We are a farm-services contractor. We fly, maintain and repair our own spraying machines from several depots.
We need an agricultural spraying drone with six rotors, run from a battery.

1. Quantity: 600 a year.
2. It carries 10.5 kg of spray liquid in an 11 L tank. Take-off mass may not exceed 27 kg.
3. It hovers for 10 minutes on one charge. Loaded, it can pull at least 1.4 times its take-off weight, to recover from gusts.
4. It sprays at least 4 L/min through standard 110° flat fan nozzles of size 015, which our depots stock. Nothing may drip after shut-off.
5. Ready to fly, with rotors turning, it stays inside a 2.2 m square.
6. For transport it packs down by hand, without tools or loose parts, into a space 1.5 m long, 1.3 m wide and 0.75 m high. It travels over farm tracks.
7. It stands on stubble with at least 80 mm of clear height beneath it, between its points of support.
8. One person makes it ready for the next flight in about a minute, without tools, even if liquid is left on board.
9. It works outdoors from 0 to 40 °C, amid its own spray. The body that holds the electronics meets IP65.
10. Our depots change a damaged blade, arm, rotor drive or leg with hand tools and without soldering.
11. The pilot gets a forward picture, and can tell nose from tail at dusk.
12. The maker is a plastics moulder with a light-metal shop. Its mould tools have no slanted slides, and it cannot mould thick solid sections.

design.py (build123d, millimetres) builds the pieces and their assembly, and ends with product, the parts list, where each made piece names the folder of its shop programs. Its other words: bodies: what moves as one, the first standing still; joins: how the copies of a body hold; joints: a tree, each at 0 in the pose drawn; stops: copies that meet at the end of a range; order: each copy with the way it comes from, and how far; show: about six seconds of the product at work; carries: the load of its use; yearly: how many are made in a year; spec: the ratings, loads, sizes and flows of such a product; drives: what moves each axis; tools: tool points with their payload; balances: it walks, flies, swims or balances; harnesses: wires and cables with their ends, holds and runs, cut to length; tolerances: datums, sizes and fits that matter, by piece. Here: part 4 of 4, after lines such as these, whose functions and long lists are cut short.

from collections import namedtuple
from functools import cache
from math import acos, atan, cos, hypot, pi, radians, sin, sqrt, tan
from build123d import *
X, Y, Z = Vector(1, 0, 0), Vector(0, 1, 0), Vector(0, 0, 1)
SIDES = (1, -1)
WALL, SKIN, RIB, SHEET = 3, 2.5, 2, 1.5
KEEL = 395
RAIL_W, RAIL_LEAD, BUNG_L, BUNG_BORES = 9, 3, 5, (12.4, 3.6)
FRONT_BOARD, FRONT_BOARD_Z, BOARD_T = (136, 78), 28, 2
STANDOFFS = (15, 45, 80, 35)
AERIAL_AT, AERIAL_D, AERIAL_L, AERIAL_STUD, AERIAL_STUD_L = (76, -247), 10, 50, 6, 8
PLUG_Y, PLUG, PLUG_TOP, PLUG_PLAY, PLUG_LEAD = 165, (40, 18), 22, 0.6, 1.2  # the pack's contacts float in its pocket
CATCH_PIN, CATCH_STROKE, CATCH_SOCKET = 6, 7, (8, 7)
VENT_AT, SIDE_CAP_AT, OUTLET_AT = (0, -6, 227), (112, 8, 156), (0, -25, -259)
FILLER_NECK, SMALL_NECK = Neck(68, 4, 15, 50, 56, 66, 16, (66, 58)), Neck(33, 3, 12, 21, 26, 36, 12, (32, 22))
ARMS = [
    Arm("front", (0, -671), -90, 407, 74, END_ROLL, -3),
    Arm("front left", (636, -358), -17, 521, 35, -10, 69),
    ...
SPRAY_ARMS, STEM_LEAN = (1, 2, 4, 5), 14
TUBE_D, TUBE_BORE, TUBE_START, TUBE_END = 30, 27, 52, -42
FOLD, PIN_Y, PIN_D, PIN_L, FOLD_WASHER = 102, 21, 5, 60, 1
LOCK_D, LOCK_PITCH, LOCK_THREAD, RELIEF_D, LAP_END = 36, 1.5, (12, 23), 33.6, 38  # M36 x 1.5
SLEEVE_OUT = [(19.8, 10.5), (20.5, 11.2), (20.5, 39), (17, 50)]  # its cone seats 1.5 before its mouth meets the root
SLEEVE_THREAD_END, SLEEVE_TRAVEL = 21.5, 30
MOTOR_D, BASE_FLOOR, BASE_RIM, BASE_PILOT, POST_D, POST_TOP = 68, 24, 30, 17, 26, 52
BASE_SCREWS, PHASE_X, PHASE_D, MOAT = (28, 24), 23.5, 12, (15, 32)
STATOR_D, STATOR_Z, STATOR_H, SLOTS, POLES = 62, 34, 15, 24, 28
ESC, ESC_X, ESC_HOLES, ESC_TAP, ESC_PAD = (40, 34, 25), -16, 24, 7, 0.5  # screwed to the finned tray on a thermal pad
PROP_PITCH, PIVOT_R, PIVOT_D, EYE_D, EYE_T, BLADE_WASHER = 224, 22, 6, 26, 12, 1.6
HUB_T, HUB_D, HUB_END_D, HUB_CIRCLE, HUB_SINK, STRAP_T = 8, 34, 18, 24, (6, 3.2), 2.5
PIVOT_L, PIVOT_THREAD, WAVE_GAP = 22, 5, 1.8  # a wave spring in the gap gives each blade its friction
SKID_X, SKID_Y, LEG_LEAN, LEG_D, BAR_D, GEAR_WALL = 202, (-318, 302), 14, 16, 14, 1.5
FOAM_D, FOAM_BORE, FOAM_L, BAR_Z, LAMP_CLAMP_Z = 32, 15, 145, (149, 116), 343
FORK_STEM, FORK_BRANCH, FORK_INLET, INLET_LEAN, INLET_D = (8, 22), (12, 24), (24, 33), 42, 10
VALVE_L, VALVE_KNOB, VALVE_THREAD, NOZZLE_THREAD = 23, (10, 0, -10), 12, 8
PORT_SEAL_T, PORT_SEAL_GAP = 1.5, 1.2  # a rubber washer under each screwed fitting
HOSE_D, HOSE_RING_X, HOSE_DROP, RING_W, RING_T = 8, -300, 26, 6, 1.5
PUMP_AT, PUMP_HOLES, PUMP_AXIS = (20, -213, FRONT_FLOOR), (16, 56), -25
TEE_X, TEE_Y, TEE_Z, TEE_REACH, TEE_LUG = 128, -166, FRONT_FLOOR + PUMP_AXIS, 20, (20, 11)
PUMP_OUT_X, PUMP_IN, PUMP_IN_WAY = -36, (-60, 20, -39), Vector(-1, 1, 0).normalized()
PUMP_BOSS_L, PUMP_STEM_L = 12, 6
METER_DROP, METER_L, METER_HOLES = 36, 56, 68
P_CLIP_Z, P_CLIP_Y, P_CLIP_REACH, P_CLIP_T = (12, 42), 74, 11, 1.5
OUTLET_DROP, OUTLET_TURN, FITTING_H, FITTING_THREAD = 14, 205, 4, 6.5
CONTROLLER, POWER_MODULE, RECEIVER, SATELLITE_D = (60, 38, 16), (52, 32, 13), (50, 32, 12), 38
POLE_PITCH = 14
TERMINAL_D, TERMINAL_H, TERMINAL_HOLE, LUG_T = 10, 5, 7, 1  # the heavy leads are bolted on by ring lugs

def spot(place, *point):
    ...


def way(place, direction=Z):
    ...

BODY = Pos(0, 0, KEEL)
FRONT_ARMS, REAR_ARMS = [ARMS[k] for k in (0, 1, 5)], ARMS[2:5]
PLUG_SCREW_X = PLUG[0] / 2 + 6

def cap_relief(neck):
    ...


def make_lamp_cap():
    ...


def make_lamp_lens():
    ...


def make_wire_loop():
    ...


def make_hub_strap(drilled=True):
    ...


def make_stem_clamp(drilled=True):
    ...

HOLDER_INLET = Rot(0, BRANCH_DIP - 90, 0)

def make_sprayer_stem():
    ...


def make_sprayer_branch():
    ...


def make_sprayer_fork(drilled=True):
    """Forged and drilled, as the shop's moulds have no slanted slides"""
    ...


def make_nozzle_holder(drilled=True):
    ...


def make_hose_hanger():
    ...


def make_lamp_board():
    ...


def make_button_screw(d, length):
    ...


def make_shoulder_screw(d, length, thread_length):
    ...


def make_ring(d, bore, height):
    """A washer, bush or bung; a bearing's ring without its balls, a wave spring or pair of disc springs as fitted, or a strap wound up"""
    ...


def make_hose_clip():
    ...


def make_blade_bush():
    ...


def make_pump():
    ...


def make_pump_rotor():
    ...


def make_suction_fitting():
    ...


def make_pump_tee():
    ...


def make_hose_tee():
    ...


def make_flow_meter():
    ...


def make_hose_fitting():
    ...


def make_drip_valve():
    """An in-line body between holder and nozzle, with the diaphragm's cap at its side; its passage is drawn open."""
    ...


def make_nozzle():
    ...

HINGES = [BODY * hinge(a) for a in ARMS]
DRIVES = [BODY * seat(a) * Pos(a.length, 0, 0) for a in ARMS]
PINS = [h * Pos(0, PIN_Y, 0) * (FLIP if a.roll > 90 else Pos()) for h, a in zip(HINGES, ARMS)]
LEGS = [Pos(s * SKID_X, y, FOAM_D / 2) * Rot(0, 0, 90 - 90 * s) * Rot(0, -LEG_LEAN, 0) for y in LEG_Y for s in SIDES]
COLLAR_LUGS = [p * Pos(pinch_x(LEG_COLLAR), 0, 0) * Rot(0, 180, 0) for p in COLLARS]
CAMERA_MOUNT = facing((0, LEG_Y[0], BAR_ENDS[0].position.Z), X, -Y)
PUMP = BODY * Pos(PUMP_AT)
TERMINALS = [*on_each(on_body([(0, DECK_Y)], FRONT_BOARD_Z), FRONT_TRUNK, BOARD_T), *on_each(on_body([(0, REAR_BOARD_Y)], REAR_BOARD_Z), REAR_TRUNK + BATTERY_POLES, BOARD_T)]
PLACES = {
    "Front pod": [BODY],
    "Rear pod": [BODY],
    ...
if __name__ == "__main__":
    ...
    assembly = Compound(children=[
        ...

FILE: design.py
        *[place * make_blade_bush() for place in PLACES["Blade bush"]],  # Blade bush
        *[place * make_ring(12, 6.4, WAVE_GAP) for place in PLACES["Pivot spring"]],  # Pivot spring
        *[place * make_ring(HUB_END_D, 6.4, BLADE_WASHER) for place in PLACES["Pivot washer"]],  # Pivot washer
        *[place * make_hub_strap() for place in PLACES["Hub strap"]],  # Hub strap
        *[place * make_shoulder_screw(PIVOT_D, PIVOT_L, PIVOT_THREAD) for place in PLACES["Pivot screw, thread lock"]],  # Pivot screw, thread lock
        *[place * make_lamp_cap() for place in PLACES["Lamp cap"]],  # Lamp cap
        *[place * make_lamp_board() for place in PLACES["Lamp board"]],  # Lamp board
        *[place * make_lamp_lens() for place in PLACES["White lens"]],  # White lens
        *[place * make_lamp_lens() for place in PLACES["Amber lens"]],  # Amber lens
        *[place * make_wire_loop() for place in PLACES["Wire loop"]],  # Wire loop
        *[place * make_hose_hanger() for place in PLACES["Hose hanger"]],  # Hose hanger
        *[place * make_stem_clamp() for place in PLACES["Stem clamp"]],  # Stem clamp
        *[place * make_sprayer_stem() for place in PLACES["Sprayer stem"]],  # Sprayer stem
        *[place * make_sprayer_fork() for place in PLACES["Sprayer fork"]],  # Sprayer fork
        *[place * make_ring(14, INLET_D, PORT_SEAL_T) for place in PLACES["Fitting seal"]],  # Fitting seal
        *[place * make_hose_fitting() for place in PLACES["Hose fitting"]],  # Hose fitting
        *[place * make_sprayer_branch() for place in PLACES["Sprayer branch"]],  # Sprayer branch
        *[place * make_nozzle_holder() for place in PLACES["Nozzle holder"]],  # Nozzle holder
        *[place * make_ring(12, 8, PORT_SEAL_T) for place in PLACES["Valve seal"]],  # Valve seal
        *[place * make_drip_valve() for place in PLACES["Drip valve"]],  # Drip valve
        *[place * make_ring(12, 8, PORT_SEAL_T) for place in PLACES["Nozzle seal"]],  # Nozzle seal
        *[place * make_nozzle() for place in PLACES["Nozzle"]],  # Nozzle
        *[place * make_pump() for place in PLACES["Pump"]],  # Pump
        *[place * make_pump_rotor() for place in PLACES["Pump shaft"]],  # Pump shaft
        *[place * make_button_screw(3, 8) for place in PLACES["Pump screw, thread lock"]],  # Pump screw, thread lock
        *[place * make_suction_fitting() for place in PLACES["Suction fitting"]],  # Suction fitting
        *[place * make_pump_tee() for place in PLACES["Pump tee"]],  # Pump tee
        *[place * make_hose_tee() for place in PLACES["Hose tee"]],  # Hose tee
        *[place * make_button_screw(3, 25) for place in PLACES["Tee screw, thread lock"]],  # Tee screw, thread lock
        *[place * make_hose_clip() for place in PLACES["Hose clip"]],  # Hose clip
        *[place * make_button_screw(3, 8) for place in PLACES["Hose clip screw, thread lock"]],  # Hose clip screw, thread lock
        *[place * make_flow_meter() for place in PLACES["Flow meter"]],  # Flow meter
        *[place * make_button_screw(3, 6) for place in PLACES["Meter screw, thread lock"]],  # Meter screw, thread lock
    ])


def made(folder, material, finish, **more):
    return {"folder": folder, "material": material, "finish": finish, **more}


def bought(name, material, finish, grams, **more):
    return {"bought": name, "material": material, "finish": finish, "grams": grams, **more}


def standard(name):
    return {"bought": name, "material": STAINLESS, "finish": STAINLESS}


def thread(male, d, pitch, start, end):
    return {"male": male, "d": d, "pitch": pitch, "from": list(start), "to": list(end)}


def neck_thread(neck):
    return [thread(True, neck.d, neck.pitch, (0, 0, -neck.pitch / 2), (0, 0, -neck.length))]


def cap_thread(neck):
    return [thread(False, neck.d, neck.pitch, (0, 0, -neck.skirt), (0, 0, cap_relief(neck)[1]))]


def standoff_threads(length):
    return [thread(True, 3, 0.5, (0, 0, 0), (0, 0, -6)), thread(False, 3, 0.5, (0, 0, length), (0, 0, length - 8))]


FILLED_NYLON = "PA6-GF30"
ALUMINIUM, SHEET_METAL, DIE_CAST, STAINLESS = "aluminium 6061-T6", "aluminium 5052-H32", "aluminium A380", "stainless steel 304"
EPDM, ACETAL = "rubber EPDM", "acetal (POM)"
BLACK, CARBON, ORANGE, WHITE = "#26272a plastic", "#2e3034 plastic", "#f58220 plastic", "#efefec plastic"
RUBBER, ANODISED, PAINTED = "black rubber", "#232427 anodised", "#26272a paint"
MOTOR = "frameless brushless outrunner motor 6215, 180 KV, 44.4 V 2000 W"
PACK = "lithium battery 12S 44.4 V 14 Ah with BMS, current sensor, CAN port, fuse and thermistor"
PUMP_UNIT = "diaphragm pump with brushless motor and driver, 44.4 V 60 W, 5 L/min at 3.5 bar"
SPRING_BOLT = "spring-loaded indexing plunger with flange, 6 mm pin, 7 mm stroke, with rest position"
ESC_THREADS = [thread(False, 3, 0.5, (s * ESC_HOLES / 2, 0, 0), (s * ESC_HOLES / 2, 0, ESC_TAP)) for s in SIDES]
LOCK = [thread(True, LOCK_D, LOCK_PITCH, (LOCK_THREAD[1], 0, 0), (LOCK_THREAD[0], 0, 0))]
VALVE_PORTS = [thread(True, 8, 1, (0, 0, 0), (0, 0, VALVE_THREAD)), thread(False, 8, 1, (0, 0, -VALVE_L), (0, 0, NOZZLE_THREAD + 2 - VALVE_L))]
PUMP_PORT = [thread(False, INLET_D, 1, *(Vector(PUMP_IN) + PUMP_IN_WAY * (PUMP_BOSS_L - depth) for depth in (0, PUMP_STEM_L + 2)))]
PIECES = {
    "Front pod": made("front_pod", FILLED_NYLON, BLACK),
    "Rear pod": made("rear_pod", FILLED_NYLON, BLACK),
    "Front pod insert": {"bought": "INSERT M3x5"},
    "Rear pod insert": {"bought": "INSERT M3x5"},
    "Side beam": made("side_beam", "aluminium 6063-T6", ANODISED),
    "Beam spacer": made("beam_spacer", ALUMINIUM, "aluminium"),
    "Trunk bung": bought("slit rubber cable bung for two 6.2 mm wires in a 20 mm hole", EPDM, RUBBER, 1.2),
    "Signal bung": bought("slit rubber cable bung for a 3.6 mm cable in a 20 mm hole", EPDM, RUBBER, 1.8),
    "Beam bolt": standard("ISO4762 M4x65"),
    "Beam nut": standard("ISO10511 M4"),
    "Divider": made("divider", SHEET_METAL, ANODISED),
    "Divider screw": standard("ISO7380 M3x10"),
    "Divider nut": standard("ISO10511 M3"),
    "Battery shelf": made("battery_shelf", SHEET_METAL, ANODISED),
    "Shelf screw, thread lock": standard("ISO7380 M4x8"),
    "High stowage clip": made("high_stowage_clip", FILLED_NYLON, BLACK),
    "Low stowage clip": made("low_stowage_clip", FILLED_NYLON, BLACK),
    "Clip liner": made("clip_liner", EPDM, RUBBER),
    "Stowage clip screw, thread lock": standard("ISO7380 M3x10"),
    "Wing plate": made("wing_plate", SHEET_METAL, ANODISED),
    "Wing plate screw": standard("TAPPING 2.9x9.5"),
    "Wing plug": bought("rubber blanking plug for a 12 mm hole", EPDM, RUBBER, 0.6),
    "Nose panel": made("nose_panel", "ASA", "#34363a plastic"),
    "Nose screw": standard("TAPPING 2.9x9.5"),
    "Front gasket": made("front_gasket", "foam", "black foam"),
    "Front cover": made("front_cover", "ASA", ORANGE),
    "Cover insert": {"bought": "INSERT M3x5"},
    "Louvre": made("louvre", "ASA", BLACK),
    "Front cover screw": standard("ISO7380 M3x8"),
    "Rear gasket": made("rear_gasket", "foam", "black foam"),
    "Rear cover": made("rear_cover", "ASA", ORANGE),
    "Socket seal": made("socket_seal", EPDM, RUBBER),
    "Rear cover screw": standard("ISO7380 M3x10"),
    "Battery latch": made("battery_latch", FILLED_NYLON, BLACK),
    "Latch screw, nylon patch": standard("ISO4762 M3x18"),
    "Floor grommet": bought("rubber membrane grommet for a 15 mm hole", EPDM, RUBBER, 1),
    "Front power board": made("front_power_board", "FR4", "black"),
    "Aerial": bought("2.4 GHz stub aerial, IP67, on a sealed M6 x 0.75 stud, with its coaxial lead", "TPU", BLACK, 7, threads=[thread(True, AERIAL_STUD, 0.75, (0, 0, 0), (0, 0, -AERIAL_STUD_L))]),
    "Aerial nut": standard("ISO4035 M6x0.75"),
    "Power terminal": bought("tinned solder-in screw terminal M5, 150 A", "brass C360", "tin", 2.8, threads=[thread(False, 5, 0.8, (0, 0, TERMINAL_H), (0, 0, -BOARD_T - 1))]),
    "Terminal screw, thread lock": standard("ISO7380 M5x8"),
    "Short standoff": bought("hexagon standoff M3 x 15, male and female", ALUMINIUM, ANODISED, 1.2, threads=standoff_threads(STANDOFFS[0])),
    "Long standoff": bought("hexagon standoff M3 x 45, male and female", ALUMINIUM, ANODISED, 3.2, threads=standoff_threads(STANDOFFS[1])),
    "Top standoff": bought("hexagon standoff M3 x 35, male and female", ALUMINIUM, ANODISED, 2.5, threads=standoff_threads(STANDOFFS[3])),
    "Socket standoff": bought("hexagon standoff M3 x 80, male and female", ALUMINIUM, ANODISED, 5.6, threads=standoff_threads(STANDOFFS[2])),
    "Mounting plate": made("mounting_plate", SHEET_METAL, ANODISED),
    "Plate screw, thread lock": standard("ISO7380 M3x8"),
    "Power module": bought("power module 12S to 5 V 3 A and 12 V 2 A, with voltage sensor and CAN hub", ALUMINIUM, ANODISED, 45),
    "Radio receiver": bought("radio receiver and video link 2.4 GHz, 12 V 2 W", "ABS", BLACK, 25),
    "Flight controller": bought("flight controller with gyroscopes, accelerometers and barometer, 5 V 3 W", ALUMINIUM, ANODISED, 70),
    "Satellite unit": bought("GNSS receiver with compass, 5 V 0.5 W", "ABS", "white plastic", 30),
    "Rear power board": made("rear_power_board", "FR4", "black"),
    "Board screw, thread lock": standard("ISO7380 M3x8"),
    "Socket bracket": made("socket_bracket", SHEET_METAL, ANODISED),
    "Battery socket": bought("anti-spark battery socket, 2 poles and 3 data pins, 60 V 150 A", "PA6", "yellow plastic", 45, threads=[thread(False, 3, 0.5, (s * PLUG_SCREW_X, 0, 0), (s * PLUG_SCREW_X, 0, 5)) for s in SIDES]),
    "Socket screw, thread lock": standard("ISO7380 M3x8"),
    "Bracket screw, thread lock": standard("ISO7380 M3x8"),
    "Battery": bought(PACK, "PC-ABS", "#dcdcdc plastic", 3950),
    "Battery lid": bought(PACK, "PC-ABS", ORANGE, 200),
    "Tank pad": made("tank_pad", EPDM, RUBBER),
    "Tank catch": bought(SPRING_BOLT, "zinc", PAINTED, 24),
    "Tank bolt": bought(SPRING_BOLT, STAINLESS, BLACK, 10),
    "Catch screw, thread lock": standard("ISO7380 M3x6"),
    "Tank": made("tank", "HDPE", WHITE),
    "Filler neck": made("filler_neck", "HDPE", WHITE, threads=neck_thread(FILLER_NECK)),
    "Small neck": made("small_neck", "HDPE", WHITE, threads=neck_thread(SMALL_NECK)),
    "Filler seal": made("filler_seal", EPDM, RUBBER),
    "Filler cap": made("filler_cap", "PP", BLACK, threads=cap_thread(FILLER_NECK)),
    "Neck seal": made("neck_seal", EPDM, RUBBER),
    "Small cap": made("small_cap", "PP", BLACK, threads=cap_thread(SMALL_NECK)),
    "Vent cap": made("vent_cap", "PP", BLACK, threads=cap_thread(SMALL_NECK)),
    "Vent valve": bought("duckbill breather valve for a 6 mm hole, 5 L/min of air at 20 mbar", EPDM, RUBBER, 0.3),
    "Tank outlet": bought("tank outlet cap M33 x 3 with strainer and self-sealing 12 mm push-in elbow", "PP", BLACK, 22, threads=cap_thread(SMALL_NECK)),
    "Leg socket": made("leg_socket", FILLED_NYLON, BLACK),
    "Leg": made("leg", ALUMINIUM, ANODISED),
    "Leg bolt": standard("ISO4762 M3x28"),
    "Leg nut": standard("ISO10511 M3"),
    "Skid tee": made("skid_tee", FILLED_NYLON, BLACK),
    "Skid tee screw": standard("TAPPING 2.9x9.5"),
    "Skid bolt": standard("ISO4762 M3x28"),
    "Skid nut": standard("ISO10511 M3"),
    "Leg collar": made("leg_collar", FILLED_NYLON, BLACK),
    "Collar screw": standard("ISO4762 M3x18"),
    "Collar nut": standard("ISO10511 M3"),
    "Crossbar end": made("crossbar_end", FILLED_NYLON, BLACK),
    "Crossbar screw": standard("TAPPING 2.9x9.5"),
    "Front crossbar": made("front_crossbar", ALUMINIUM, ANODISED),
    "Rear crossbar": made("rear_crossbar", ALUMINIUM, ANODISED),
    "Camera clamp": made("camera_clamp", FILLED_NYLON, BLACK),
    "Pinch screw": standard("ISO4762 M3x14"),
    "Pinch nut": standard("ISO10511 M3"),
    "Cross screw": standard("TAPPING 2.9x9.5"),
    "Skid": made("skid", ALUMINIUM, ANODISED),
    "Skid sleeve": made("skid_sleeve", "foam", "black foam"),
    "Skid plug": bought("rubber tube plug 16 mm", EPDM, RUBBER, 1.5),
    "Camera": bought("pilot camera, IP66, 12 V 2 W, on a 14 mm stalk", "PC-ABS", BLACK, 160),
    "Status lamp": bought("LED status lamp, IP66, 5 V 1 W, with mounting lug", "PC", ORANGE, 22),
    "Arm strap": bought("slotted hook-and-loop strap 20 x 500 x 2, 200 N", "PA6", BLACK, 10),
    "Arm root": made("arm_root", DIE_CAST, PAINTED),
    "Nose bulkhead": made("nose_bulkhead", ALUMINIUM, "aluminium"),
    "Bulkhead screw, thread lock": standard("ISO7380 M4x8"),
    "Nut plate": made("nut_plate", ALUMINIUM, "aluminium"),
    "Arm grommet": bought("rubber membrane grommet for a 22 mm hole", EPDM, RUBBER, 1.5),
    "Root screw, thread lock": standard("ISO4762 M4x14"),
    "Arm tongue": made("arm_tongue", ALUMINIUM, ANODISED, threads=LOCK),
    "Fold washer": bought("fibre friction washer 5.3 x 12 x 1", "phenolic laminate", "brown plastic", 0.13),
    "Fold spring": bought("pair of disc spring washers 12 x 5.2 x 0.6, rims outward, 1.9 mm free, 500 N at 1.4 mm", STAINLESS, STAINLESS, 0.9),
    "Fold pin": bought("shoulder screw 5 x 60, M4 x 8", STAINLESS, STAINLESS, 12, threads=[thread(True, 4, 0.7, (0, 0, -PIN_L), (0, 0, -PIN_L - 8))]),
    "Fold nut": standard("ISO10511 M4"),
    "Lock sleeve": made("lock_sleeve", ALUMINIUM, ANODISED, threads=[thread(False, LOCK_D, LOCK_PITCH, (SLEEVE_OUT[0][1], 0, 0), (SLEEVE_THREAD_END, 0, 0))]),
    "End arm tube": bought("carbon fibre tube 30 x 27 x 299, cut and drilled", "carbon fibre", CARBON, 62),
    "Front arm tube": bought("carbon fibre tube 30 x 27 x 413, cut and drilled", "carbon fibre", CARBON, 86),
    "Rear arm tube": bought("carbon fibre tube 30 x 27 x 444, cut and drilled", "carbon fibre", CARBON, 92),
    "Tube screw, thread lock": standard("ISO7380 M3x5"),
    "Motor mount": made("motor_mount", DIE_CAST, PAINTED),
    "Controller tray": made("controller_tray", DIE_CAST, PAINTED),
    "Mount screw, nylon patch": standard("ISO4762 M3x10"),
    "Key screw, thread lock": standard("ISO7380 M4x6"),
    "Housing seal": made("housing_seal", EPDM, RUBBER),
    "Breather": bought("self-adhesive breather membrane 9 mm, IP67", "PET", "white plastic", 0.03),
    "Thermal pad": bought("thermal pad 40 x 34 x 0.6, 3 W/mK, punched", "silicone", "grey rubber", 2),
    "Speed controller": bought("potted field-oriented speed controller 12S 80 A with lamp output", ALUMINIUM, ANODISED, 58, threads=ESC_THREADS),
    "Controller screw, thread lock": standard("ISO7380 M3x8"),
    "Motor base": made("motor_base", ALUMINIUM, ANODISED),
    "Base screw, thread lock": standard("ISO7380 M3x8"),
    "Motor grommet": bought("rubber membrane grommet for three wires in a 12 mm hole", EPDM, RUBBER, 1),
    "Bearing outer ring": {"bought": "BEARING 6900"},
    "Bearing inner ring": {"bought": "BEARING 6900"},
    "Motor stator": bought(MOTOR, "copper", "copper", 165),
    "Motor rotor": bought(MOTOR, "steel", PAINTED, 76),
    "Preload spring": bought("crest-to-crest wave spring washer 10 x 13.5, 30 N at 1.5 mm", STAINLESS, STAINLESS, 0.3),
    "Bell cap": made("bell_cap", ALUMINIUM, ANODISED),
    "Motor shaft": made("motor_shaft", "stainless steel 303", STAINLESS),
    "Thrust washer": standard("ISO7089 M6"),
    "Shaft screw, thread lock": standard("ISO7380 M6x10"),
    "Propeller hub": made("propeller_hub", ALUMINIUM, ANODISED),
    "Hub screw, thread lock": standard("ISO4762 M3x10"),
    "CW propeller blade": made("cw_blade", FILLED_NYLON, CARBON),
    "CCW propeller blade": made("ccw_blade", FILLED_NYLON, CARBON),
    "Blade bush": bought("hard-anodised aluminium spacer bush 6 x 16 x 12", ALUMINIUM, ANODISED, 5.6),
    "Pivot spring": bought("crest-to-crest wave spring 6.4 x 12, 3.5 mm free, 90 N at 1.8 mm", STAINLESS, STAINLESS, 0.4),
    "Pivot washer": bought("large nylon washer 6.4 x 18 x 1.6", "PA6", BLACK, 0.4),
    "Hub strap": made("hub_strap", ALUMINIUM, ANODISED),
    "Pivot screw, thread lock": bought("low-head shoulder screw 6 x 22, M5 x 5, A4-80", "stainless steel 316", STAINLESS, 7.6, threads=[thread(True, 5, 0.8, (0, 0, -PIVOT_L), (0, 0, -PIVOT_L - PIVOT_THREAD))]),
    "Lamp cap": made("lamp_cap", "ASA", "#e8571c plastic"),
    "Lamp board": made("lamp_board", "FR4", "white"),
    "White lens": made("lamp_lens", "PC", "#e6e6e6 plastic"),
    "Amber lens": made("lamp_lens", "PC", "#e8571c plastic"),
    "Wire loop": made("wire_loop", STAINLESS, "blackened steel"),
    "Hose hanger": made("hose_hanger", EPDM, RUBBER),
    "Stem clamp": made("stem_clamp", FILLED_NYLON, BLACK),
    "Sprayer stem": made("sprayer_stem", ALUMINIUM, ANODISED),
    "Sprayer fork": made("sprayer_fork", ALUMINIUM, ANODISED),
    "Fitting seal": bought("FKM sealing washer 10 x 14 x 1.5", "rubber FKM", RUBBER, 0.2),
    "Hose fitting": bought("screw-in fitting M10 x 1 for 8 mm hose", ACETAL, BLACK, 2, threads=[thread(True, INLET_D, 1, (0, 0, 0), (0, 0, -FITTING_THREAD))]),
    "Sprayer branch": made("sprayer_branch", ALUMINIUM, ANODISED),
    "Nozzle holder": made("nozzle_holder", FILLED_NYLON, BLACK),
    "Valve seal": bought("FKM sealing washer 8 x 12 x 1.5", "rubber FKM", RUBBER, 0.2),
    "Drip valve": bought("in-line diaphragm drip valve 0.7 bar, M8 x 1", ACETAL, BLACK, 9, threads=VALVE_PORTS),
    "Nozzle seal": bought("FKM sealing washer 8 x 12 x 1.5", "rubber FKM", RUBBER, 0.2),
    "Nozzle": bought("flat fan nozzle 110-015 with cap, M8", ACETAL, "#3cc414 plastic", 7, threads=[thread(True, 8, 1, (0, 0, 0), (0, 0, NOZZLE_THREAD))]),
    "Pump": bought(PUMP_UNIT, ALUMINIUM, BLACK, 330, threads=PUMP_PORT),
    "Pump shaft": bought(PUMP_UNIT, "steel", "steel", 70),
    "Pump screw, thread lock": standard("ISO7380 M3x8"),
    "Suction fitting": bought("screw-in fitting M10 x 1 for 12 mm hose", ACETAL, BLACK, 3, threads=[thread(True, INLET_D, 1, (0, 0, 0), (0, 0, -PUMP_STEM_L - PORT_SEAL_GAP))]),
    "Pump tee": bought("push-in tee, 12 mm stem to two 8 mm hoses", ACETAL, BLACK, 10),
    "Hose tee": bought("push-in tee 8 mm with mounting lug", ACETAL, BLACK, 11),
    "Tee screw, thread lock": standard("ISO7380 M3x25"),
    "Hose clip": bought("nylon P-clip 8 mm", "PA6", BLACK, 0.6),
    "Hose clip screw, thread lock": standard("ISO7380 M3x8"),
    "Flow meter": bought("Hall flow meter 0.3 to 6 L/min, 5 V, 12 mm push-in", ACETAL, BLACK, 40),
    "Meter screw, thread lock": standard("ISO7380 M3x6"),
}


def copies(piece, *which):
    """The names of all copies of a piece, or of those given, counted from 0."""
    return [f"{piece}-{n + 1}" for n in which or range(len(PLACES[piece]))]


def share(piece, k, among=len(ARMS)):
    """The copies of a piece that belong to the k-th arm, sprayer or leg."""
    each = len(PLACES[piece]) // among
    return copies(piece, *range(k * each, (k + 1) * each))


def place_of(copy):
    piece, _, number = copy.rpartition("-")
    return PLACES[piece][int(number) - 1]


def put(names, side=Z, travel=40, **more):
    """Steps that bring copies from a side of their own; those that come the same way share a step."""
    steps = {}
    for name in names:
        steps.setdefault(tuple(round(v, 6) for v in way(place_of(name), side)), []).append(name)
    return [{"put": group, "from": list(direction), "travel": travel, **more} for direction, group in steps.items()]


def aside(name, first, steps, side, travel, **more):
    """A group that is built on its first copy, and then put in."""
    return [{"group": name, "steps": [{"put": [first]}, *steps]}, {"put": [f"@{name}"], "from": list(way(place_of(first), side)), "travel": travel, **more}]


TUBES = ["End arm tube-1", "Front arm tube-1", "Rear arm tube-1", "End arm tube-2", "Rear arm tube-2", "Front arm tube-2"]
BACKINGS = copies("Nose bulkhead") + copies("Nut plate")
SPACERS = [copies("Beam spacer", *(2 * k + n for n in (0, 1, 4, 5))) for k in range(2)]
BOARD_TERMINALS = {"Front": copies("Power terminal")[:2], "Rear": copies("Power terminal")[2:]}
LENSES = copies("White lens") + copies("Amber lens")
BLADES = [share("CCW propeller blade" if k % 2 else "CW propeller blade", k // 2, 3) for k in range(len(ARMS))]
ARM_PIECES = ["Arm tongue", "Tube screw, thread lock", "Motor mount", "Controller tray", "Mount screw, nylon patch", "Speed controller", "Motor base", "Base screw, thread lock", "Motor grommet",
              "Bearing outer ring", "Motor stator", "Lamp cap", "Lamp board", "Key screw, thread lock", "Housing seal", "Breather", "Thermal pad", "Controller screw, thread lock"]
ROTOR_PIECES = ["Bearing inner ring", "Motor rotor", "Preload spring", "Bell cap", "Motor shaft", "Thrust washer", "Shaft screw, thread lock",
                "Propeller hub", "Hub screw, thread lock", "Pivot spring", "Pivot washer", "Hub strap", "Pivot screw, thread lock"]
SPRAYER_PIECES = ["Hose hanger", "Stem clamp", "Sprayer stem", "Sprayer fork", "Hose fitting", "Sprayer branch", "Nozzle holder", "Valve seal", "Drip valve", "Nozzle seal", "Nozzle"]
UNSCREWED = SLEEVE_TRAVEL / LOCK_PITCH * 360
FOLDED_FIRST, SPLAY = {2: [ARMS[1]], 4: [ARMS[5]]}, 55  # the rear arms close over the front arms, whose blades point outward, clear of the hoses


def released(arm):
    """Ready to fold: both blades laid side by side toward the root, and the sleeve off the joint."""
    splay = {ARMS[1]: SPLAY, ARMS[5]: -SPLAY}.get(arm, 0)
    return {f"{arm.name} rotor": arm.heading + 90 + splay - arm.propeller, f"{arm.name} blade 1": 90, f"{arm.name} blade 2": -90, f"{arm.name} lock": UNSCREWED}


BODIES, JOINTS, STOPS, MOTORS = {"frame": [], "pump shaft": copies("Pump shaft")}, [], [], []
JOINS = [
    # The inserts are knurled and melted in
    *([c, f"{piece}-1", "press"] for name, piece in (("Front pod", "Front pod"), ("Rear pod", "Rear pod"), ("Cover", "Front cover")) for c in copies(f"{name} insert")),
    *([c, "Front cover-1", "glue"] for c in copies("Louvre")),
    # The avionics sit on double-sided foam tape and peel off
    *([f"{unit}-1", f"Mounting plate-{n}", "glue"] for unit, n in (("Power module", 1), ("Radio receiver", 1), ("Flight controller", 2), ("Satellite unit", 3))),
    *([f"{end} gasket-1", f"{end} pod-1", "glue"] for end in ("Front", "Rear")), ["Socket seal-1", "Rear cover-1", "glue"],
    # All grommets and the vent valve button into their holes by a lip
    *([c, "Front pod-1", "press"] for c in copies("Floor grommet")), ["Vent valve-1", "Vent cap-1", "press"],
    *([plug, plate, "press"] for plug, plate in zip(copies("Wing plug"), copies("Wing plate"))),
    *([f"{kind} bung-{n}", f"{end} pod-1", "press"] for kind in ("Trunk", "Signal") for n, end in enumerate(("Rear", "Front"), 1)),
    *([c, f"{end} power board-1", "solder"] for end, terminals in BOARD_TERMINALS.items() for c in terminals),
    *([collar, leg, "clamp"] for collar, leg in zip(copies("Leg collar"), copies("Leg", 0, 1, 2, 3, 2))),
    # Each strap is pulled tight round its leg through its own slot
    *([strap, leg, "clamp"] for strap, leg in zip(copies("Arm strap"), copies("Leg", 1, 2))),
    *([f"Skid {piece}-{n + 1}", f"Skid-{n // 2 + 1}", "press"] for n in range(4) for piece in ("sleeve", "plug")),
    ["Camera clamp-1", "Front crossbar-1", "clamp"],
    ["Pump tee-1", "Pump-1", "press"],  # a push-in collet with an O-ring
    *([c, beam, "glue"] for beam, spacers in zip(copies("Side beam"), SPACERS) for c in spacers),
    *([liner, clip, "glue"] for liner, clip in zip(copies("Clip liner"), copies("High stowage clip") + copies("Low stowage clip"))),
    ["Battery-1", "Battery shelf-1", "rests"], ["Battery lid-1", "Battery latch-1", "snap"],
    *([neck, "Tank-1", "weld"] for neck in copies("Filler neck") + copies("Small neck")),
    *(join for pad, beam in zip(copies("Tank pad"), copies("Side beam")) for join in ([pad, beam, "glue"], ["Tank-1", pad, "rests"])),
]
for k, arm in enumerate(ARMS):
    n, name = k + 1, arm.name
    BODIES[f"{name} arm"] = [TUBES[k], LENSES[k], *(c for piece in ARM_PIECES for c in share(piece, k)), *copies("Wire loop")[k:n]]
    BODIES[f"{name} sleeve"] = share("Lock sleeve", k)
    BODIES[f"{name} rotor"] = [c for piece in ROTOR_PIECES for c in share(piece, k)]
    first = {joint: value for other in FOLDED_FIRST.get(k, []) for joint, value in (released(other) | {f"{other.name} fold": FOLD}).items()}
    JOINTS += [
        # The sleeve holds the arm open; folded, a side arm is held by its clip and an end arm by the friction washers and its strap
        {"name": f"{name} fold", "type": "hinge", "on": "frame", "moves": f"{name} arm", "at": PINS[k].position, "axis": way(HINGES[k]), "range": [0, FOLD],
         "after": first | released(arm), "holds_by": [f"Lock sleeve-{n}", f"Arm root-{n}"]},
        {"name": f"{name} lock", "type": "screw", "on": f"{name} arm", "moves": f"{name} sleeve", "at": HINGES[k].position, "axis": way(HINGES[k], X),
         "pitch": LOCK_PITCH, "range": [0, UNSCREWED], "comes_out": True},
        {"name": f"{name} rotor", "type": "hinge", "on": f"{name} arm", "moves": f"{name} rotor", "at": spot(DRIVES[k], 0, 0, STATOR_Z), "axis": way(DRIVES[k])},
    ]
    for b, copy in enumerate(BLADES[k], 1):
        bush = share("Blade bush", k)[b - 1]
        BODIES[f"{name} blade {b}"] = [copy, bush]
        JOINS.append([copy, bush, "overmould"])
        JOINTS.append({"name": f"{name} blade {b}", "type": "hinge", "on": f"{name} rotor", "moves": f"{name} blade {b}", "at": place_of(copy).position,
                       "axis": way(DRIVES[k]), "range": [-139, 144] if k % 2 else [-144, 139], "holds_by": [share("Pivot washer", k)[2 * b - 1], copy]})
    STOPS += [{"joint": f"{name} fold", "at": at, "between": [f"Arm tongue-{n}", f"Arm root-{n}"]} for at in (0, FOLD)]
    MOTORS.append({"joint": f"{name} rotor", "by": [f"Motor stator-{n}", f"Motor rotor-{n}"], "rated": 1.3, "peak": 3, "speed": 6200 * 6, "brake": False})
    JOINS += [[TUBES[k], f"Arm tongue-{n}", "glue"], [f"Motor mount-{n}", TUBES[k], "clamp"],
              *([f"Housing seal-{n}", f"{piece}-{n}", "press"] for piece in ("Lamp cap", "Speed controller")),
              [f"Arm grommet-{n}", BACKINGS[k], "press"], [f"Motor grommet-{n}", f"Motor base-{n}", "press"],
              [LENSES[k], f"Lamp cap-{n}", "glue"], [f"Motor shaft-{n}", f"Bell cap-{n}", "press"],
              *([f"{a}-{n}", f"{b}-{n}", "glue"] for a, b in (("Breather", "Controller tray"), ("Motor stator", "Motor base"), ("Motor rotor", "Bell cap"), ("Lamp board", "Lamp cap"))),
              # The inner rings are a push fit, so that the spring can preload them
              *([c, f"{piece}-{n}", "press"] for ring, piece in (("outer", "Motor base"), ("inner", "Motor shaft")) for c in share(f"Bearing {ring} ring", k)),
              *([c, f"Controller tray-{n}", "glue"] for c in copies("Wire loop")[k:n])]
for j, k in enumerate(SPRAY_ARMS):
    fork = f"Sprayer fork-{j + 1}"
    BODIES[f"{ARMS[k].name} arm"] += [c for piece in SPRAYER_PIECES for c in share(piece, j, 4)]
    BODIES[f"{ARMS[k].name} arm"] += [c for piece in ("Pinch screw", "Pinch nut", "Cross screw", "Fitting seal") for c in copies(piece, j)]
    JOINS += [[f"Hose hanger-{j + 1}", TUBES[k], "press"], [f"Stem clamp-{j + 1}", TUBES[k], "clamp"], [f"Sprayer stem-{j + 1}", fork, "glue"],
              *([branch, other, "glue"] for branch, holder in zip(share("Sprayer branch", j, 4), share("Nozzle holder", j, 4)) for other in (fork, holder))]
for side, catch, bolt in zip(("left", "right"), copies("Tank catch"), copies("Tank bolt")):
    name = f"{side} tank bolt"
    BODIES[name] = [bolt]
    JOINTS.append({"name": name, "type": "slide", "on": "frame", "moves": name, "at": place_of(bolt).position, "axis": way(place_of(bolt), X), "range": [0, CATCH_STROKE],
                   "holds_by": [bolt, catch]})
    STOPS += [{"joint": name, "at": at, "between": [bolt, catch]} for at in (0, CATCH_STROKE)]
JOINTS.append({"name": "pump", "type": "hinge", "on": "frame", "moves": "pump shaft", "at": spot(PUMP, 0, 0, PUMP_AXIS), "axis": [1, 0, 0]})
MOTORS.append({"joint": "pump", "by": ["Pump-1", "Pump shaft-1"], "rated": 0.13, "peak": 0.3, "speed": 3500 * 6, "brake": False})


def fit(*pieces, side=Z, travel=40):
    return [step for piece in pieces for step in put(copies(piece), side, travel)]


def clamp_screws(*which):
    return [step for piece in ("Pinch screw", "Pinch nut", "Cross screw") for step in put(copies(piece, *which), Z, 16)]


def beam_steps(k):
    steps = [*put(SPACERS[k][:2], -Y, 80), *put(SPACERS[k][2:], Y, 80)]
    return aside(f"beam {k + 1}", f"Side beam-{k + 1}", steps, Y * SIDES[k], 80)


def crossbar(k, name):
    steps = [*([] if k else fit("Camera clamp", travel=170)), *put(share("Crossbar end", k, 2), -X), *put(share("Crossbar screw", k, 2))]
    return aside(name.lower(), f"{name}-1", steps, -X, 60)


def arm_steps(k):
    """The drive is built, wired and closed on the bench; it slides onto the tube with its clamp screws slack."""
    def own(*pieces, side=Z, travel=40):
        return [step for piece in pieces for step in put(share(piece, k), side, travel)]

    def group(what, first, steps, side=Z, travel=40):
        return aside(f"{ARMS[k].name} {what}", f"{first}-{k + 1}", steps, side, travel)

    rings = list(zip(share("Bearing outer ring", k), share("Bearing inner ring", k)))
    sprayer = [step for j in range(4) if SPRAY_ARMS[j] == k for piece in ("Hose hanger", "Stem clamp") for step in put(copies(piece, j), Z, 280)]
    bell = group("bell", "Bell cap", [*own("Motor shaft", travel=50), *own("Motor rotor", side=-Z)], travel=50)
    lamp = group("lamp", "Lamp cap", [*own("Lamp board"), *put([LENSES[k]])], travel=20)
    # The shaft goes through the upper bearing while a sleeve backs its inner ring through the empty lower seat.
    # The lower bearing follows under a punch that bears on both rings, with the base in a collet and the shaft's head on the anvil.
    drive = [*put(rings[1]), *own("Motor stator", "Preload spring"), *bell, *put(rings[0], -Z), *own("Thrust washer", "Shaft screw, thread lock"), *own("Motor mount", side=-Z),
             *own("Base screw, thread lock", "Motor grommet"), *group("controller", "Speed controller", [*own("Housing seal", side=-X, travel=10), *lamp], -Z),
             *group("tray", "Controller tray", own("Breather", "Thermal pad")), *own("Controller screw, thread lock", "Mount screw, nylon patch", travel=70)]
    return [*own("Arm tongue", "Fold washer", "Fold spring", side=X, travel=60), *own("Fold pin", travel=70), *own("Fold nut", travel=10), *own("Lock sleeve", side=X, travel=90),
            *put([TUBES[k]], Z, 50), *own("Tube screw, thread lock", travel=10), *sprayer, *group("drive", "Motor base", drive, X), *own("Key screw, thread lock")]


def board_steps(end):
    return aside(f"{end.lower()} board", f"{end} power board-1", put(BOARD_TERMINALS[end]), Z, 100)


def cap_steps():
    """Each cap takes its seal before it is screwed on."""
    caps = zip(("Filler cap", "Vent cap", "Small cap", "Tank outlet"), copies("Filler seal") + copies("Neck seal"))
    return [step for cap, seal in caps for step in aside(cap.lower(), f"{cap}-1", put([seal], -Z), Z, 40)]


ORDER = [
    {"put": ["Front pod-1"]}, *fit("Front pod insert", "Floor grommet", "Aerial", "Aerial nut"), *put(["Trunk bung-2", "Signal bung-2"], -Z, 90), *beam_steps(0), *beam_steps(1),
    *aside("rear pod", "Rear pod-1", [*fit("Rear pod insert"), *put(["Trunk bung-1", "Signal bung-1"], -Z, 90)], Y, 80),
    *fit("Leg socket", side=-Z), *fit("Beam bolt", travel=130), *fit("Beam nut"),
    *fit("Leg", side=-Z), *fit("Leg bolt", "Leg nut"), *put(copies("Leg collar", 4), -Z, 350), *put(copies("Arm strap", 1), -Z, 160), *put(copies("Leg collar", 0, 1, 2, 3), -Z, 150),
    *crossbar(0, "Front crossbar"), *crossbar(1, "Rear crossbar"), *fit("Status lamp", side=X), *fit("Collar screw", "Collar nut"), *put(copies("Arm strap", 0), -Z, 120),
    *fit("Skid tee", side=-X), *fit("Skid", side=-Z, travel=460),
    *fit("Skid tee screw", "Skid bolt", "Skid nut"),
    *fit("Skid sleeve", side=-Z, travel=160), *fit("Skid plug", "Camera"), *clamp_screws(4),
    *fit("Battery shelf", side=-Z), *fit("Shelf screw, thread lock", "Divider", "Divider screw"), *fit("Divider nut", travel=8), *fit("Tank pad", side=Y),
    *fit("High stowage clip", "Low stowage clip", side=X), *fit("Stowage clip screw, thread lock", travel=60), *fit("Clip liner", travel=14), *fit("Hose clip", "Hose clip screw, thread lock"),
    *fit("Arm root", side=X), {"put": BACKINGS, "from": [0, 0, 1], "travel": 80}, *fit("Arm grommet", travel=9),
    *fit("Root screw, thread lock", "Bulkhead screw, thread lock", travel=70),
    *(step for k in range(len(ARMS)) for step in arm_steps(k)),
    *({"put": copies(piece), "from": [0, 0, 1], "travel": 40} for piece in ("Wing plate", "Wing plug")), *fit("Wing plate screw"),
    {"put": ["Nose panel-1"], "path": [[0, -50, 0], list(way(HINGES[0], -Y) * 100)]}, *fit("Nose screw"),
    *board_steps("Front"), *fit("Short standoff", travel=100), *put(["Mounting plate-1"], Z, 80), *fit("Power module", "Radio receiver", "Long standoff", travel=80),
    *put(["Mounting plate-2"]), *fit("Top standoff", "Flight controller"), *board_steps("Rear"), *fit("Board screw, thread lock", "Socket standoff", travel=100),
    *put(["Mounting plate-3"]), *fit("Plate screw, thread lock", "Satellite unit"),
    *aside("battery socket", "Socket bracket-1", fit("Battery socket", "Socket screw, thread lock"), Z, 30), *fit("Bracket screw, thread lock", "Terminal screw, thread lock"),
    *put(["Pump-1", "Pump shaft-1"], -Z), *fit("Pump screw, thread lock"), *put(copies("Fitting seal", 4)), *fit("Suction fitting"), *fit("Pump tee", side=Y, travel=20),

    {"put": copies("Hose tee"), "from": [0, 0, -1], "travel": 30}, *fit("Tee screw, thread lock"),
    *put(copies("Tank catch") + copies("Tank bolt"), -Z), *fit("Catch screw, thread lock"), *fit("Flow meter", side=-Z), *fit("Meter screw, thread lock", travel=12),
    *fit("Wire loop", side=-Z), *fit("Sprayer stem"), *clamp_screws(0, 1, 2, 3), *fit("Sprayer fork", side=-Z), *put(copies("Fitting seal", 0, 1, 2, 3)),
    *fit("Hose fitting", "Sprayer branch"), *fit("Nozzle holder", side=-way(HOLDER_INLET)), *fit("Valve seal", "Drip valve", "Nozzle seal", "Nozzle", side=-Z),
    *fit("Front gasket", "Rear gasket", travel=60), *aside("front cover", "Front cover-1", fit("Cover insert", "Louvre"), Z, 80),
    *fit("Front cover screw", travel=100), *aside("rear cover", "Rear cover-1", fit("Socket seal", side=-Z), Z, 40),
    *fit("Rear cover screw", "Battery latch", "Latch screw, nylon patch", "Propeller hub", "Hub screw, thread lock", "Pivot spring"), *put(copies("Pivot washer")[::2]),
    *(step for n, copy in enumerate(sum(BLADES, []), 1) for step in aside(f"blade {n}", f"Blade bush-{n}", put([copy]), Z, 40)),
    *put(copies("Pivot washer")[1::2]), *fit("Hub strap", "Pivot screw, thread lock"),
    *aside("tank", "Tank-1", [*fit("Filler neck", "Small neck"), *cap_steps(), *fit("Vent valve")], Z, 450,
           aside={bolt: list(way(place_of(bolt), X) * CATCH_STROKE) for bolt in copies("Tank bolt")}),
    *put(["Battery-1", "Battery lid-1"], Z, 300),
]


# Supply rails
#   44.4 V (50.4 V full), 74 A in a loaded hover and 150 A at most: battery with its own BMS and fuse > socket > 6 AWG > rear power board > 8 AWG trunk > front power board
#   44.4 V, 1.4 A behind a 5 A fuse: front power board J5 (XT30) > pump; J7 is a spare XT30 outlet with the same fuse
#   44.4 V, 0.4 A behind a 3 A fuse: front power board J6 (XT30) > power module
#   5 V, 3 A: power module > flight controller > satellite unit, flow meter and status lamp
#   12 V, 2 A: power module > radio receiver > camera
#   12 V, 20 mA: each speed controller > its lamp board
# Drives and sensors
#   Six motors, 12 A each in a hover and 50 A for seconds at full thrust (118 N).
#   The battery's BMS reports current, charge and temperature over CAN, through the socket's data pins and the rear power board;
#   with this reading the flight controller keeps the motors' sum under 150 A.
#   Each motor has three phase leads from the speed controller under it, which takes a twisted XT60 lead from a power board
#   and a throttle pair from the flight controller; the three rear pairs are gathered on the rear power board.
#   Pump: its own driver, commanded by the flight controller. Flow meter: pulses to the flight controller.
#   Radio: two aerials under the nose, each on a coaxial lead to the receiver.
#   Stop: a radio command disarms the motors, a speed controller stops when its throttle signal fails, and pulling the battery isolates all.
def end(on, frame, at, out, by="lead", row=None, **more):
    """Where a wire, cable or hose ends on a bought unit."""
    return {"on": on, "by": by, "at": spot(frame, *at), "out": way(frame, out), **({"row": way(frame, row)} if row else {}), **more}


def port(unit, at, out, pins):
    """A JST GH socket on one of the avionics."""
    return end(f"{unit}-1", PLACES[unit][0], at, out, f"JST GH {pins}", Y, keyed="labelled")


def socket(board, ref, **more):
    return {"board": f"{board} power board-1", "ref": ref, "out": Z, "keyed": "labelled", **more}


def lug(n, *out):
    """A ring lug under the screw of a power terminal."""
    return end(f"Power terminal-{n + 1}", TERMINALS[n], (0, 0, TERMINAL_H), Vector(out).normalized(), "ring M5", Z, after="Bracket screw, thread lock-1")


def hold(kind, copy, frame, at, along):
    return {kind: copy, "at": spot(frame, *at), "along": way(frame, along)}


def tape(copy, x, y, z):
    """Holds a thin cable under a face at the height z."""
    return hold("on", copy, BODY, (x, y, z - 1.4), -Y) | {"by": "tape"}


def bung(copy):
    return hold("by", copy, place_of(copy), (0, 0, BUNG_L / 2), Z)


def leg_tie(n, z, dy):
    return hold("tie", f"Leg-{n + 1}", LEGS[n], (0, dy, (KEEL + z - FOAM_D / 2) / cos(radians(LEG_LEAN))), Z)


def route(*points, frame=BODY, side=1):
    return [spot(frame, side * x, y, z) for x, y, z in points]


def harness(name, after, lengths, start, via, finish, wires=(), cable=None, **more):
    """One run from start to finish, through points and holds, with the free length up to each hold.

    Wires are (net, pin at the start, pin at the finish, size, amps).
    """
    holds, run = {}, ["a", lengths[0]]
    for stop in via:
        if isinstance(stop, dict):
            holds[key := f"h{len(holds) + 1}"] = stop
            run += [key, lengths[len(holds)]]
        else:
            run.append(list(stop))
    cores = {"cables": [{"from": "a", "to": "b", **cable}]} if cable else {"wires": [[net, f"a.{a}", f"b.{b}", size, amps] for net, a, b, size, amps in wires]}
    return {"name": name, "after": after, "ends": {"a": start, "b": finish}, "holds": holds, "runs": [{"via": [*run, "b"], **more}], **cores}


def power(gauge, amps, net="VBAT", plus=2):
    return [(net, plus, plus, f"AWG{gauge} silicone red", amps), ("GND", 3 - plus, 3 - plus, f"AWG{gauge} silicone black", amps)]


def signals(*nets, amps=0.1):
    colours = iter(("white", "yellow", "blue", "green", "orange"))
    return [(net, pin, pin, "AWG28 silicone " + ("black" if net == "GND" else "red" if net[0] == "+" else next(colours)), amps) for pin, net in enumerate(nets, 1)]


def jacketed(d, *nets, kind="cable"):
    return {"kind": f"{len(nets)}x0.08 {kind}", "d": d, "cores": [[net, str(a), str(b), size.split()[-1], amps] for net, a, b, size, amps in signals(*nets, amps=0.2)]}


def hose(name, lengths, start, via, finish, d=HOSE_D):
    return harness(name, "@tank", lengths, start, via, finish, cable={"kind": f"PU hose {d}x{round(0.65 * d)} white", "d": d})


FC, INSIDE, OUTSIDE, BENCH = "Flight controller", "Socket standoff-1", "Meter screw, thread lock-1", "Socket screw, thread lock-1"
WING_FEED = (56, -198, 62), (62, -193, 102), (78, -189, 80), (87, -190, 45), (104, -195, 36)
WING_THROTTLE = (60, -198, 101), (88, -188, 76), (96, -188, 52), (106, -194, 42)
FEEDS = [
    (socket("Front", "J2"), route((-54, -229, 62), (-38, -216, 78), (-14, -213, 78), (-1, -232, 75))),
    (socket("Front", "J3"), route(*WING_FEED)),
    (socket("Rear", "J2"), route((27, 183, 72), (40, 180, 100), (62, 174, 104), (80, 164, 88), (97, 156, 80))),
    (socket("Rear", "J3"), route((-12, 183, 74), (-8, 186, 103), (13, 185, 101), (14, 187, 77), (1, 206, 73))),
    (socket("Rear", "J4"), route((-44, 183, 74), (-45, 180, 100), (-64, 174, 106), (-80, 164, 88), (-97, 156, 80))),
    (socket("Front", "J4"), route(*WING_FEED, side=-1)),
]
THROTTLES = [
    (port(FC, (24, -10, 16), Z, 2), route((34, -214, 119), (52, -224, 98), (36, -228, 78), (8, -238, 77))),
    (port(FC, (30, -4, 8), X, 2), route(*WING_THROTTLE)),
    (socket("Rear", "J6"), route((-2, 204, 46), (20, 206, 50), (44, 204, 62), (70, 186, 88), (92, 160, 86))),
    (socket("Rear", "J7"), route((-19, 198, 60), (-21, 193, 90), (-6, 202, 82))),
    (socket("Rear", "J8"), route((-39, 200, 56), (-56, 196, 92), (-76, 178, 96), (-92, 160, 86))),
    (port(FC, (-30, -4, 8), -X, 2), route(*WING_THROTTLE, side=-1)),
]
FEED_LENGTHS, THROTTLE_LENGTHS = (505, 668, 685, 525, 680, 668), (520, 645, 710, 500, 685, 645)
ESC_END = ESC_X + ESC[0] / 2
HARNESSES = []
for k, arm in enumerate(ARMS):
    name, esc, drive = arm.name.capitalize(), f"Speed controller-{k + 1}", DRIVES[k]
    bore = [route(*((x - arm.length, 0, z) for x in (-10, 10, 60, 120)), (-70, 0, z), frame=drive) for z in (-2, 5)]
    HARNESSES += [
        # Each twisted pair lies in a sleeve, which takes the rub of the fold's edges
        harness(f"{name} arm power", INSIDE, [FEED_LENGTHS[k]], FEEDS[k][0], FEEDS[k][1] + bore[0], end(esc, drive, (TUBE_END, 0, -2), -X, row=Y), power(12, 12), cover="sleeve"),
        harness(f"{name} throttle", INSIDE, [THROTTLE_LENGTHS[k]], THROTTLES[k][0], THROTTLES[k][1] + bore[1], end(esc, drive, (TUBE_END, 0, 5), -X, row=Y),
                signals(f"M{k + 1}", "GND"), cover="sleeve"),
        harness(f"{name} phases", f"@{arm.name} controller", [44], end(f"Motor stator-{k + 1}", drive, (PHASE_X, 0, STATOR_Z - 2.5), -Z, row=Y), route((PHASE_X, 0, 14), (18, 0, 1), frame=drive),
                end(esc, drive, (ESC_END, 0, -2), X, "solder", Y), [(phase, n, n, "AWG14 silicone black", 20) for n, phase in enumerate("UVW", 1)]),
        harness(f"{name} lamp lead", f"Lamp board-{k + 1}", [34], end(esc, drive, (ESC_END, 11, -6), X, "JST GH 2", Y, after=f"@{arm.name} lamp"), route((22, 7, -6), frame=drive),
                {"board": f"Lamp board-{k + 1}", "ref": "J1", "out": way(drive, -X)}, signals("+12V", "GND")),
    ]
TRUNK_TAILS = {"rear+": (lug(2, 1, -0.3), 69, route((80, 171, 39), (95, 155, 36))), "rear-": (lug(3, 1, -0.4), 86, route((90, 178, 39), (103, 156, 36))),
               "front+": (lug(0, 1, 0.5), 75, route((75, -212, 35), (84, -194, 29), (95, -179, 32))), "front-": (lug(1, 1, 0.7), 91, route((79, -221, 35), (91, -198, 28), (101, -180, 31)))}
HARNESSES += [
    *(harness(f"Battery {pole} lead", BENCH, [84], end("Battery socket-1", PLACES["Battery socket"][0], (s * POLE_PITCH / 2, 0, -8), -Z, "solder"), route((12, PLUG_Y, 66), side=s), lug(n, -s, 0),
              [(net, 1, 1, size, amps)]) for pole, s, n, (net, _, _, size, amps) in zip(("plus", "minus"), SIDES, (4, 5), power(6, 74))),
    harness("Battery data", BENCH, [110], end("Battery socket-1", PLACES["Battery socket"][0], (0, 4, -8), -Z, "solder", X), route((-1, 160, 76), (0, 165, 52), (6, 190, 56)),
            socket("Rear", "J1", after="@battery socket"), signals("CAN_H", "CAN_L", "GND"), cover="twisted"),
    {"name": "Trunk", "after": INSIDE, "ends": {name: tail[0] for name, tail in TRUNK_TAILS.items()}, "holds": {"rear": bung("Trunk bung-1"), "front": bung("Trunk bung-2")},
     "runs": [{"via": ["rear", 296, "front"], "cover": "braid"}, *([name, length, *map(list, via), name[:-1]] for name, (_, length, via) in TRUNK_TAILS.items())],
     "wires": [[net, f"rear{pole}.1", f"front{pole}.1", size, amps] for pole, (net, _, _, size, amps) in zip("+-", power(8, 38))]},
    harness("Rear signals", INSIDE, [115, 296, 125], socket("Rear", "J9", fitted_in_place=True),
            [*route((-60, 196, 58), (-82, 178, 50), (-98, 156, 37)), bung("Signal bung-1"), bung("Signal bung-2"), *route((-92, -183, 42), (-76, -180, 70), (-62, -186, 98))],
            port(FC, (-30, 11, 8), -X, 6), cable=jacketed(BUNG_BORES[1], "GND", "CAN_L", "CAN_H", "M3", "M4", "M5", kind="twisted pair cable")),
    harness("Power module feed", INSIDE, [42], socket("Front", "J6"), route((-54, -212, 56), (-45, -207, 60), (-36, -203, 54)),
            end("Power module-1", PLACES["Power module"][0], (-26, -9, 6.5), -X, row=Y), power(18, 0.4, "AVIONICS")),
    harness("Controller supply", INSIDE, [75], port("Power module", (26, 6, 6.5), X, 4), route((44, -187, 60), (50, -187, 84), (46, -188, 99)), port(FC, (30, 11, 8), X, 4),
            signals("+5V", "CAN_H", "CAN_L", "GND", amps=0.9), cover="twisted"),
    harness("Receiver supply", INSIDE, [35], port("Power module", (26, -8, 6.5), X, 2), route((39, -211, 53)), port("Radio receiver", (25, 8, 6), X, 2), signals("+12V", "GND", amps=0.4)),
    harness("Receiver link", INSIDE, [105], port("Radio receiver", (14, 6, 12), Z, 4), route((18, -220, 72), (40, -218, 84), (49, -216, 96), (40, -202, 118)), port(FC, (24, 2, 16), Z, 4),
            signals("SBUS", "TX>RX", "RX>TX", "GND"), cover="twisted"),
    *(harness(f"{side} aerial lead", INSIDE, [100], end(f"Aerial-{n + 1}", PLACES["Aerial"][n], (0, 0, -AERIAL_STUD_L), -Z), route((73, -248, 50), (58, -246, 66), (36, -238, 64), side=s),
              end("Radio receiver-1", PLACES["Radio receiver"][0], (s * 18, -9, RECEIVER[2]), Z, "U.FL", exit=X * s), cable={"kind": "coax", "d": 1.13})
      for n, (side, s) in enumerate(zip(("Left", "Right"), SIDES))),
    harness("Satellite lead", "Satellite unit-1", [80], end("Satellite unit-1", PLACES["Satellite unit"][0], (-SATELLITE_D / 2, 0, 4), -X, row=Y),
            route((-38, -194, 134), (-52, -203, 122), (-46, -210, 104)), port(FC, (-30, -11, 8), -X, 4), signals("+5V", "CAN_H", "CAN_L", "GND"), cover="twisted"),
    harness("Pump power", OUTSIDE, [120], socket("Front", "J5", fitted_in_place=True), route((60, -213, 56), (74, -217, 57), (87, -222, 42), (77, -222, 16), (74, -220, -2)),
            end("Pump-1", PUMP, (35, -8, PUMP_AXIS), X, row=Y), power(18, 1.4, "PUMP")),
    harness("Pump command", OUTSIDE, [170], port(FC, (30, -11, 8), X, 2), route((56, -213, 96), (76, -226, 64), (85, -229, 34), (80, -225, 16), (79, -224, -4), (70, -219, -16)),
            end("Pump-1", PUMP, (35, -4, PUMP_AXIS - 8), X, row=Y), signals("PUMP_PWM", "GND"), cover="sleeve"),
    harness("Status lamp lead", OUTSIDE, [115, 61, 91, 225], end("Status lamp-1", COLLAR_LUGS[4], (24, 8, 0), Y, row=X),
            [tape("Side beam-1", 91, 10, WALL), tape("Side beam-1", 91, -50, WALL), *route((90, -88, -2)), tape("Front pod-1", 89, -140, 0),
             *route((84, -176, -2), (82, -206, 2), (82, -220, 16), (92, -216, 42), (62, -200, 98))],
            port(FC, (30, 3, 8), X, 3), cable=jacketed(2.6, "+5V", "LED", "GND")),
    harness("Flow meter lead", OUTSIDE, [115, 215], end("Flow meter-1", PLACES["Flow meter"][0], (0, -16, -19), -Y, row=X),
            [*route((-93, -54, -7), (-90, -74, -3)), tape("Front pod-1", -89, -140, 0), *route((-84, -176, -2), (-79, -208, 2), (-79, -220, 16), (-77, -216, 50), (-62, -200, 98))],
            port(FC, (-30, 3, 8), -X, 3), cable=jacketed(2.6, "+5V", "FLOW", "GND")),
    harness("Camera lead", OUTSIDE, [82, 95, 135, 275], end("Camera-1", PLACES["Camera"][0], (18, -14, 0), -Z, row=X),
            [hold("tie", "Front crossbar-1", CAMERA_MOUNT, (BAR_D / 2 + 1.7, 0, -90), -Z), leg_tie(1, -200, 9.7), leg_tie(1, -70, 9.7),
             *route((-108, -150, -30), (-90, -200, -22), (-79, -224, 16), (-74, -232, 44), (-48, -240, 60))],
            port("Radio receiver", (-25, -6, 6), -X, 4), cable=jacketed(3, "+12V", "VIDEO_P", "VIDEO_N", "GND", kind="twisted pair cable")),
    hose("Tank hose", [350], end("Tank outlet-1", PLACES["Tank outlet"][0], (TEE_REACH, 0, OUTLET_DROP), X, "fitting"),
         route((-70, 10, -267), (-102, 42, -205), (-102, 56, -90), (-100.5, 44, -45)), end("Flow meter-1", PLACES["Flow meter"][0], (0, METER_L / 2, -METER_DROP), Y, "fitting"), 12),
    hose("Suction hose", [148], end("Flow meter-1", PLACES["Flow meter"][0], (0, -METER_L / 2, -METER_DROP), -Y, "fitting"), route((-92, -115, -30)),
         end("Suction fitting-1", PUMP, Vector(PUMP_IN) + PUMP_IN_WAY * TEE_REACH, PUMP_IN_WAY, "fitting"), 12),
    *(hose(f"{side} cross hose", [TEE_X - s * (PUMP_AT[0] + PUMP_OUT_X) - 2 * TEE_REACH + 1], end("Pump tee-1", PLACES["Pump tee"][0], X * s * TEE_REACH, X * s, "fitting"), [],
           end(f"Hose tee-{n + 1}", PLACES["Hose tee"][n], X * -TEE_REACH, -X, "fitting")) for n, (side, s) in enumerate(zip(("Left", "Right"), SIDES))),
]
for j, k in enumerate(SPRAY_ARMS):
    n, rear = j // 2, ARMS[k] in REAR_ARMS
    out = Y if rear else X
    clips = [hold("by", c, place_of(c), (0, P_CLIP_REACH, HOSE_D / 2 + P_CLIP_T), X * SIDES[n]) for c in copies("Hose clip", n, n + 2)]
    start = [*route((128, -100, -5), side=SIDES[n]), *clips, *route((142, 108, 46), (186, 150, 40), side=SIDES[n])] if rear else route((200, -186, -6), side=SIDES[n])
    HARNESSES.append(hose(f"{ARMS[k].name.capitalize()} spray hose", [136, 99, 320, 205] if rear else [250, 205],
                          end(f"Hose tee-{n + 1}", PLACES["Hose tee"][n], out * TEE_REACH, out, "fitting"),
                          [*start, hold("by", f"Hose hanger-{j + 1}", DRIVES[k], (HOSE_RING_X, 0, -HOSE_DROP), X)],
                          end(f"Hose fitting-{j + 1}", PLACES["Hose fitting"][j], Z * FITTING_H, Z, "fitting")))


def running(turns, pump):
    """Neighbouring rotors turn opposite ways."""
    rotors = [f"{arm.name} rotor" for arm in ARMS]
    return {"pump": 360 * pump} | {rotor: released(ARMS[k])[rotor] - 360 * turns * (-1) ** k for k, rotor in enumerate(rotors)}


def stowing(word):
    return {joint: value for arm in ARMS for joint, value in released(arm).items() if word in joint}


SHOW = [
    {"light": True, "seconds": 0.3}, {"move": running(2, 0), "seconds": 1}, {"move": running(10, 8), "seconds": 2.5, "steady": True}, {"move": running(11, 8), "seconds": 0.7},
    {"move": stowing("blade") | stowing("lock"), "seconds": 0.8},
    *({"move": {f"{ARMS[k].name} fold": FOLD for k in arms}, "seconds": 1} for arms in ((0, 1, 3, 5), FOLDED_FIRST)),
]
SPRAYS = [{"of": "water", "bar": 3.5, "in": spot(fitting, 0, 0, 1), "out": spot(nozzle, 0, 0, -22.5), "bore": 1}
          for fitting, nozzle in zip(PLACES["Hose fitting"], PLACES["Nozzle"][::2])]

product = {
    "name": "Agricultural spraying hexacopter drone",
    "yearly": 600,
    "pieces": PIECES,
    "bodies": BODIES,
    "joins": JOINS,
    "joints": JOINTS,
    "stops": STOPS,
    "drives": MOTORS,
    "tools": [{"on": "Tank-1", "at": spot(BODY, 0, OUTLET_AT[1], 0), "payload_kg": 10.5}],
    "balances": True,  # it flies
    "tolerances": {piece: {"features": [{"at": [s * PIVOT_R, 0, top - 1], "position": 0.06} for s in SIDES]} for piece, top in (("Hub strap", STRAP_T), ("Propeller hub", HUB_T))},
    "harnesses": HARNESSES,
    "order": ORDER,
    "show": SHOW,
    "carries": [{"on": ["Tank-1"], "newtons": 108}],
    "spec": {"grams": 16500, "volts": 44.4, "watts": 3200, "ip": 65, "run_hours": 0.17, "use": "outdoor", "celsius": [0, 40], "rpm": 4000, "flows": SPRAYS,
             "loads": [{"on": f"Motor base-{k + 1}", "newtons": 118, "way": way(DRIVES[k]), "at": spot(DRIVES[k], 0, 0, BASE_FLOOR)} for k in range(len(ARMS))]},
}
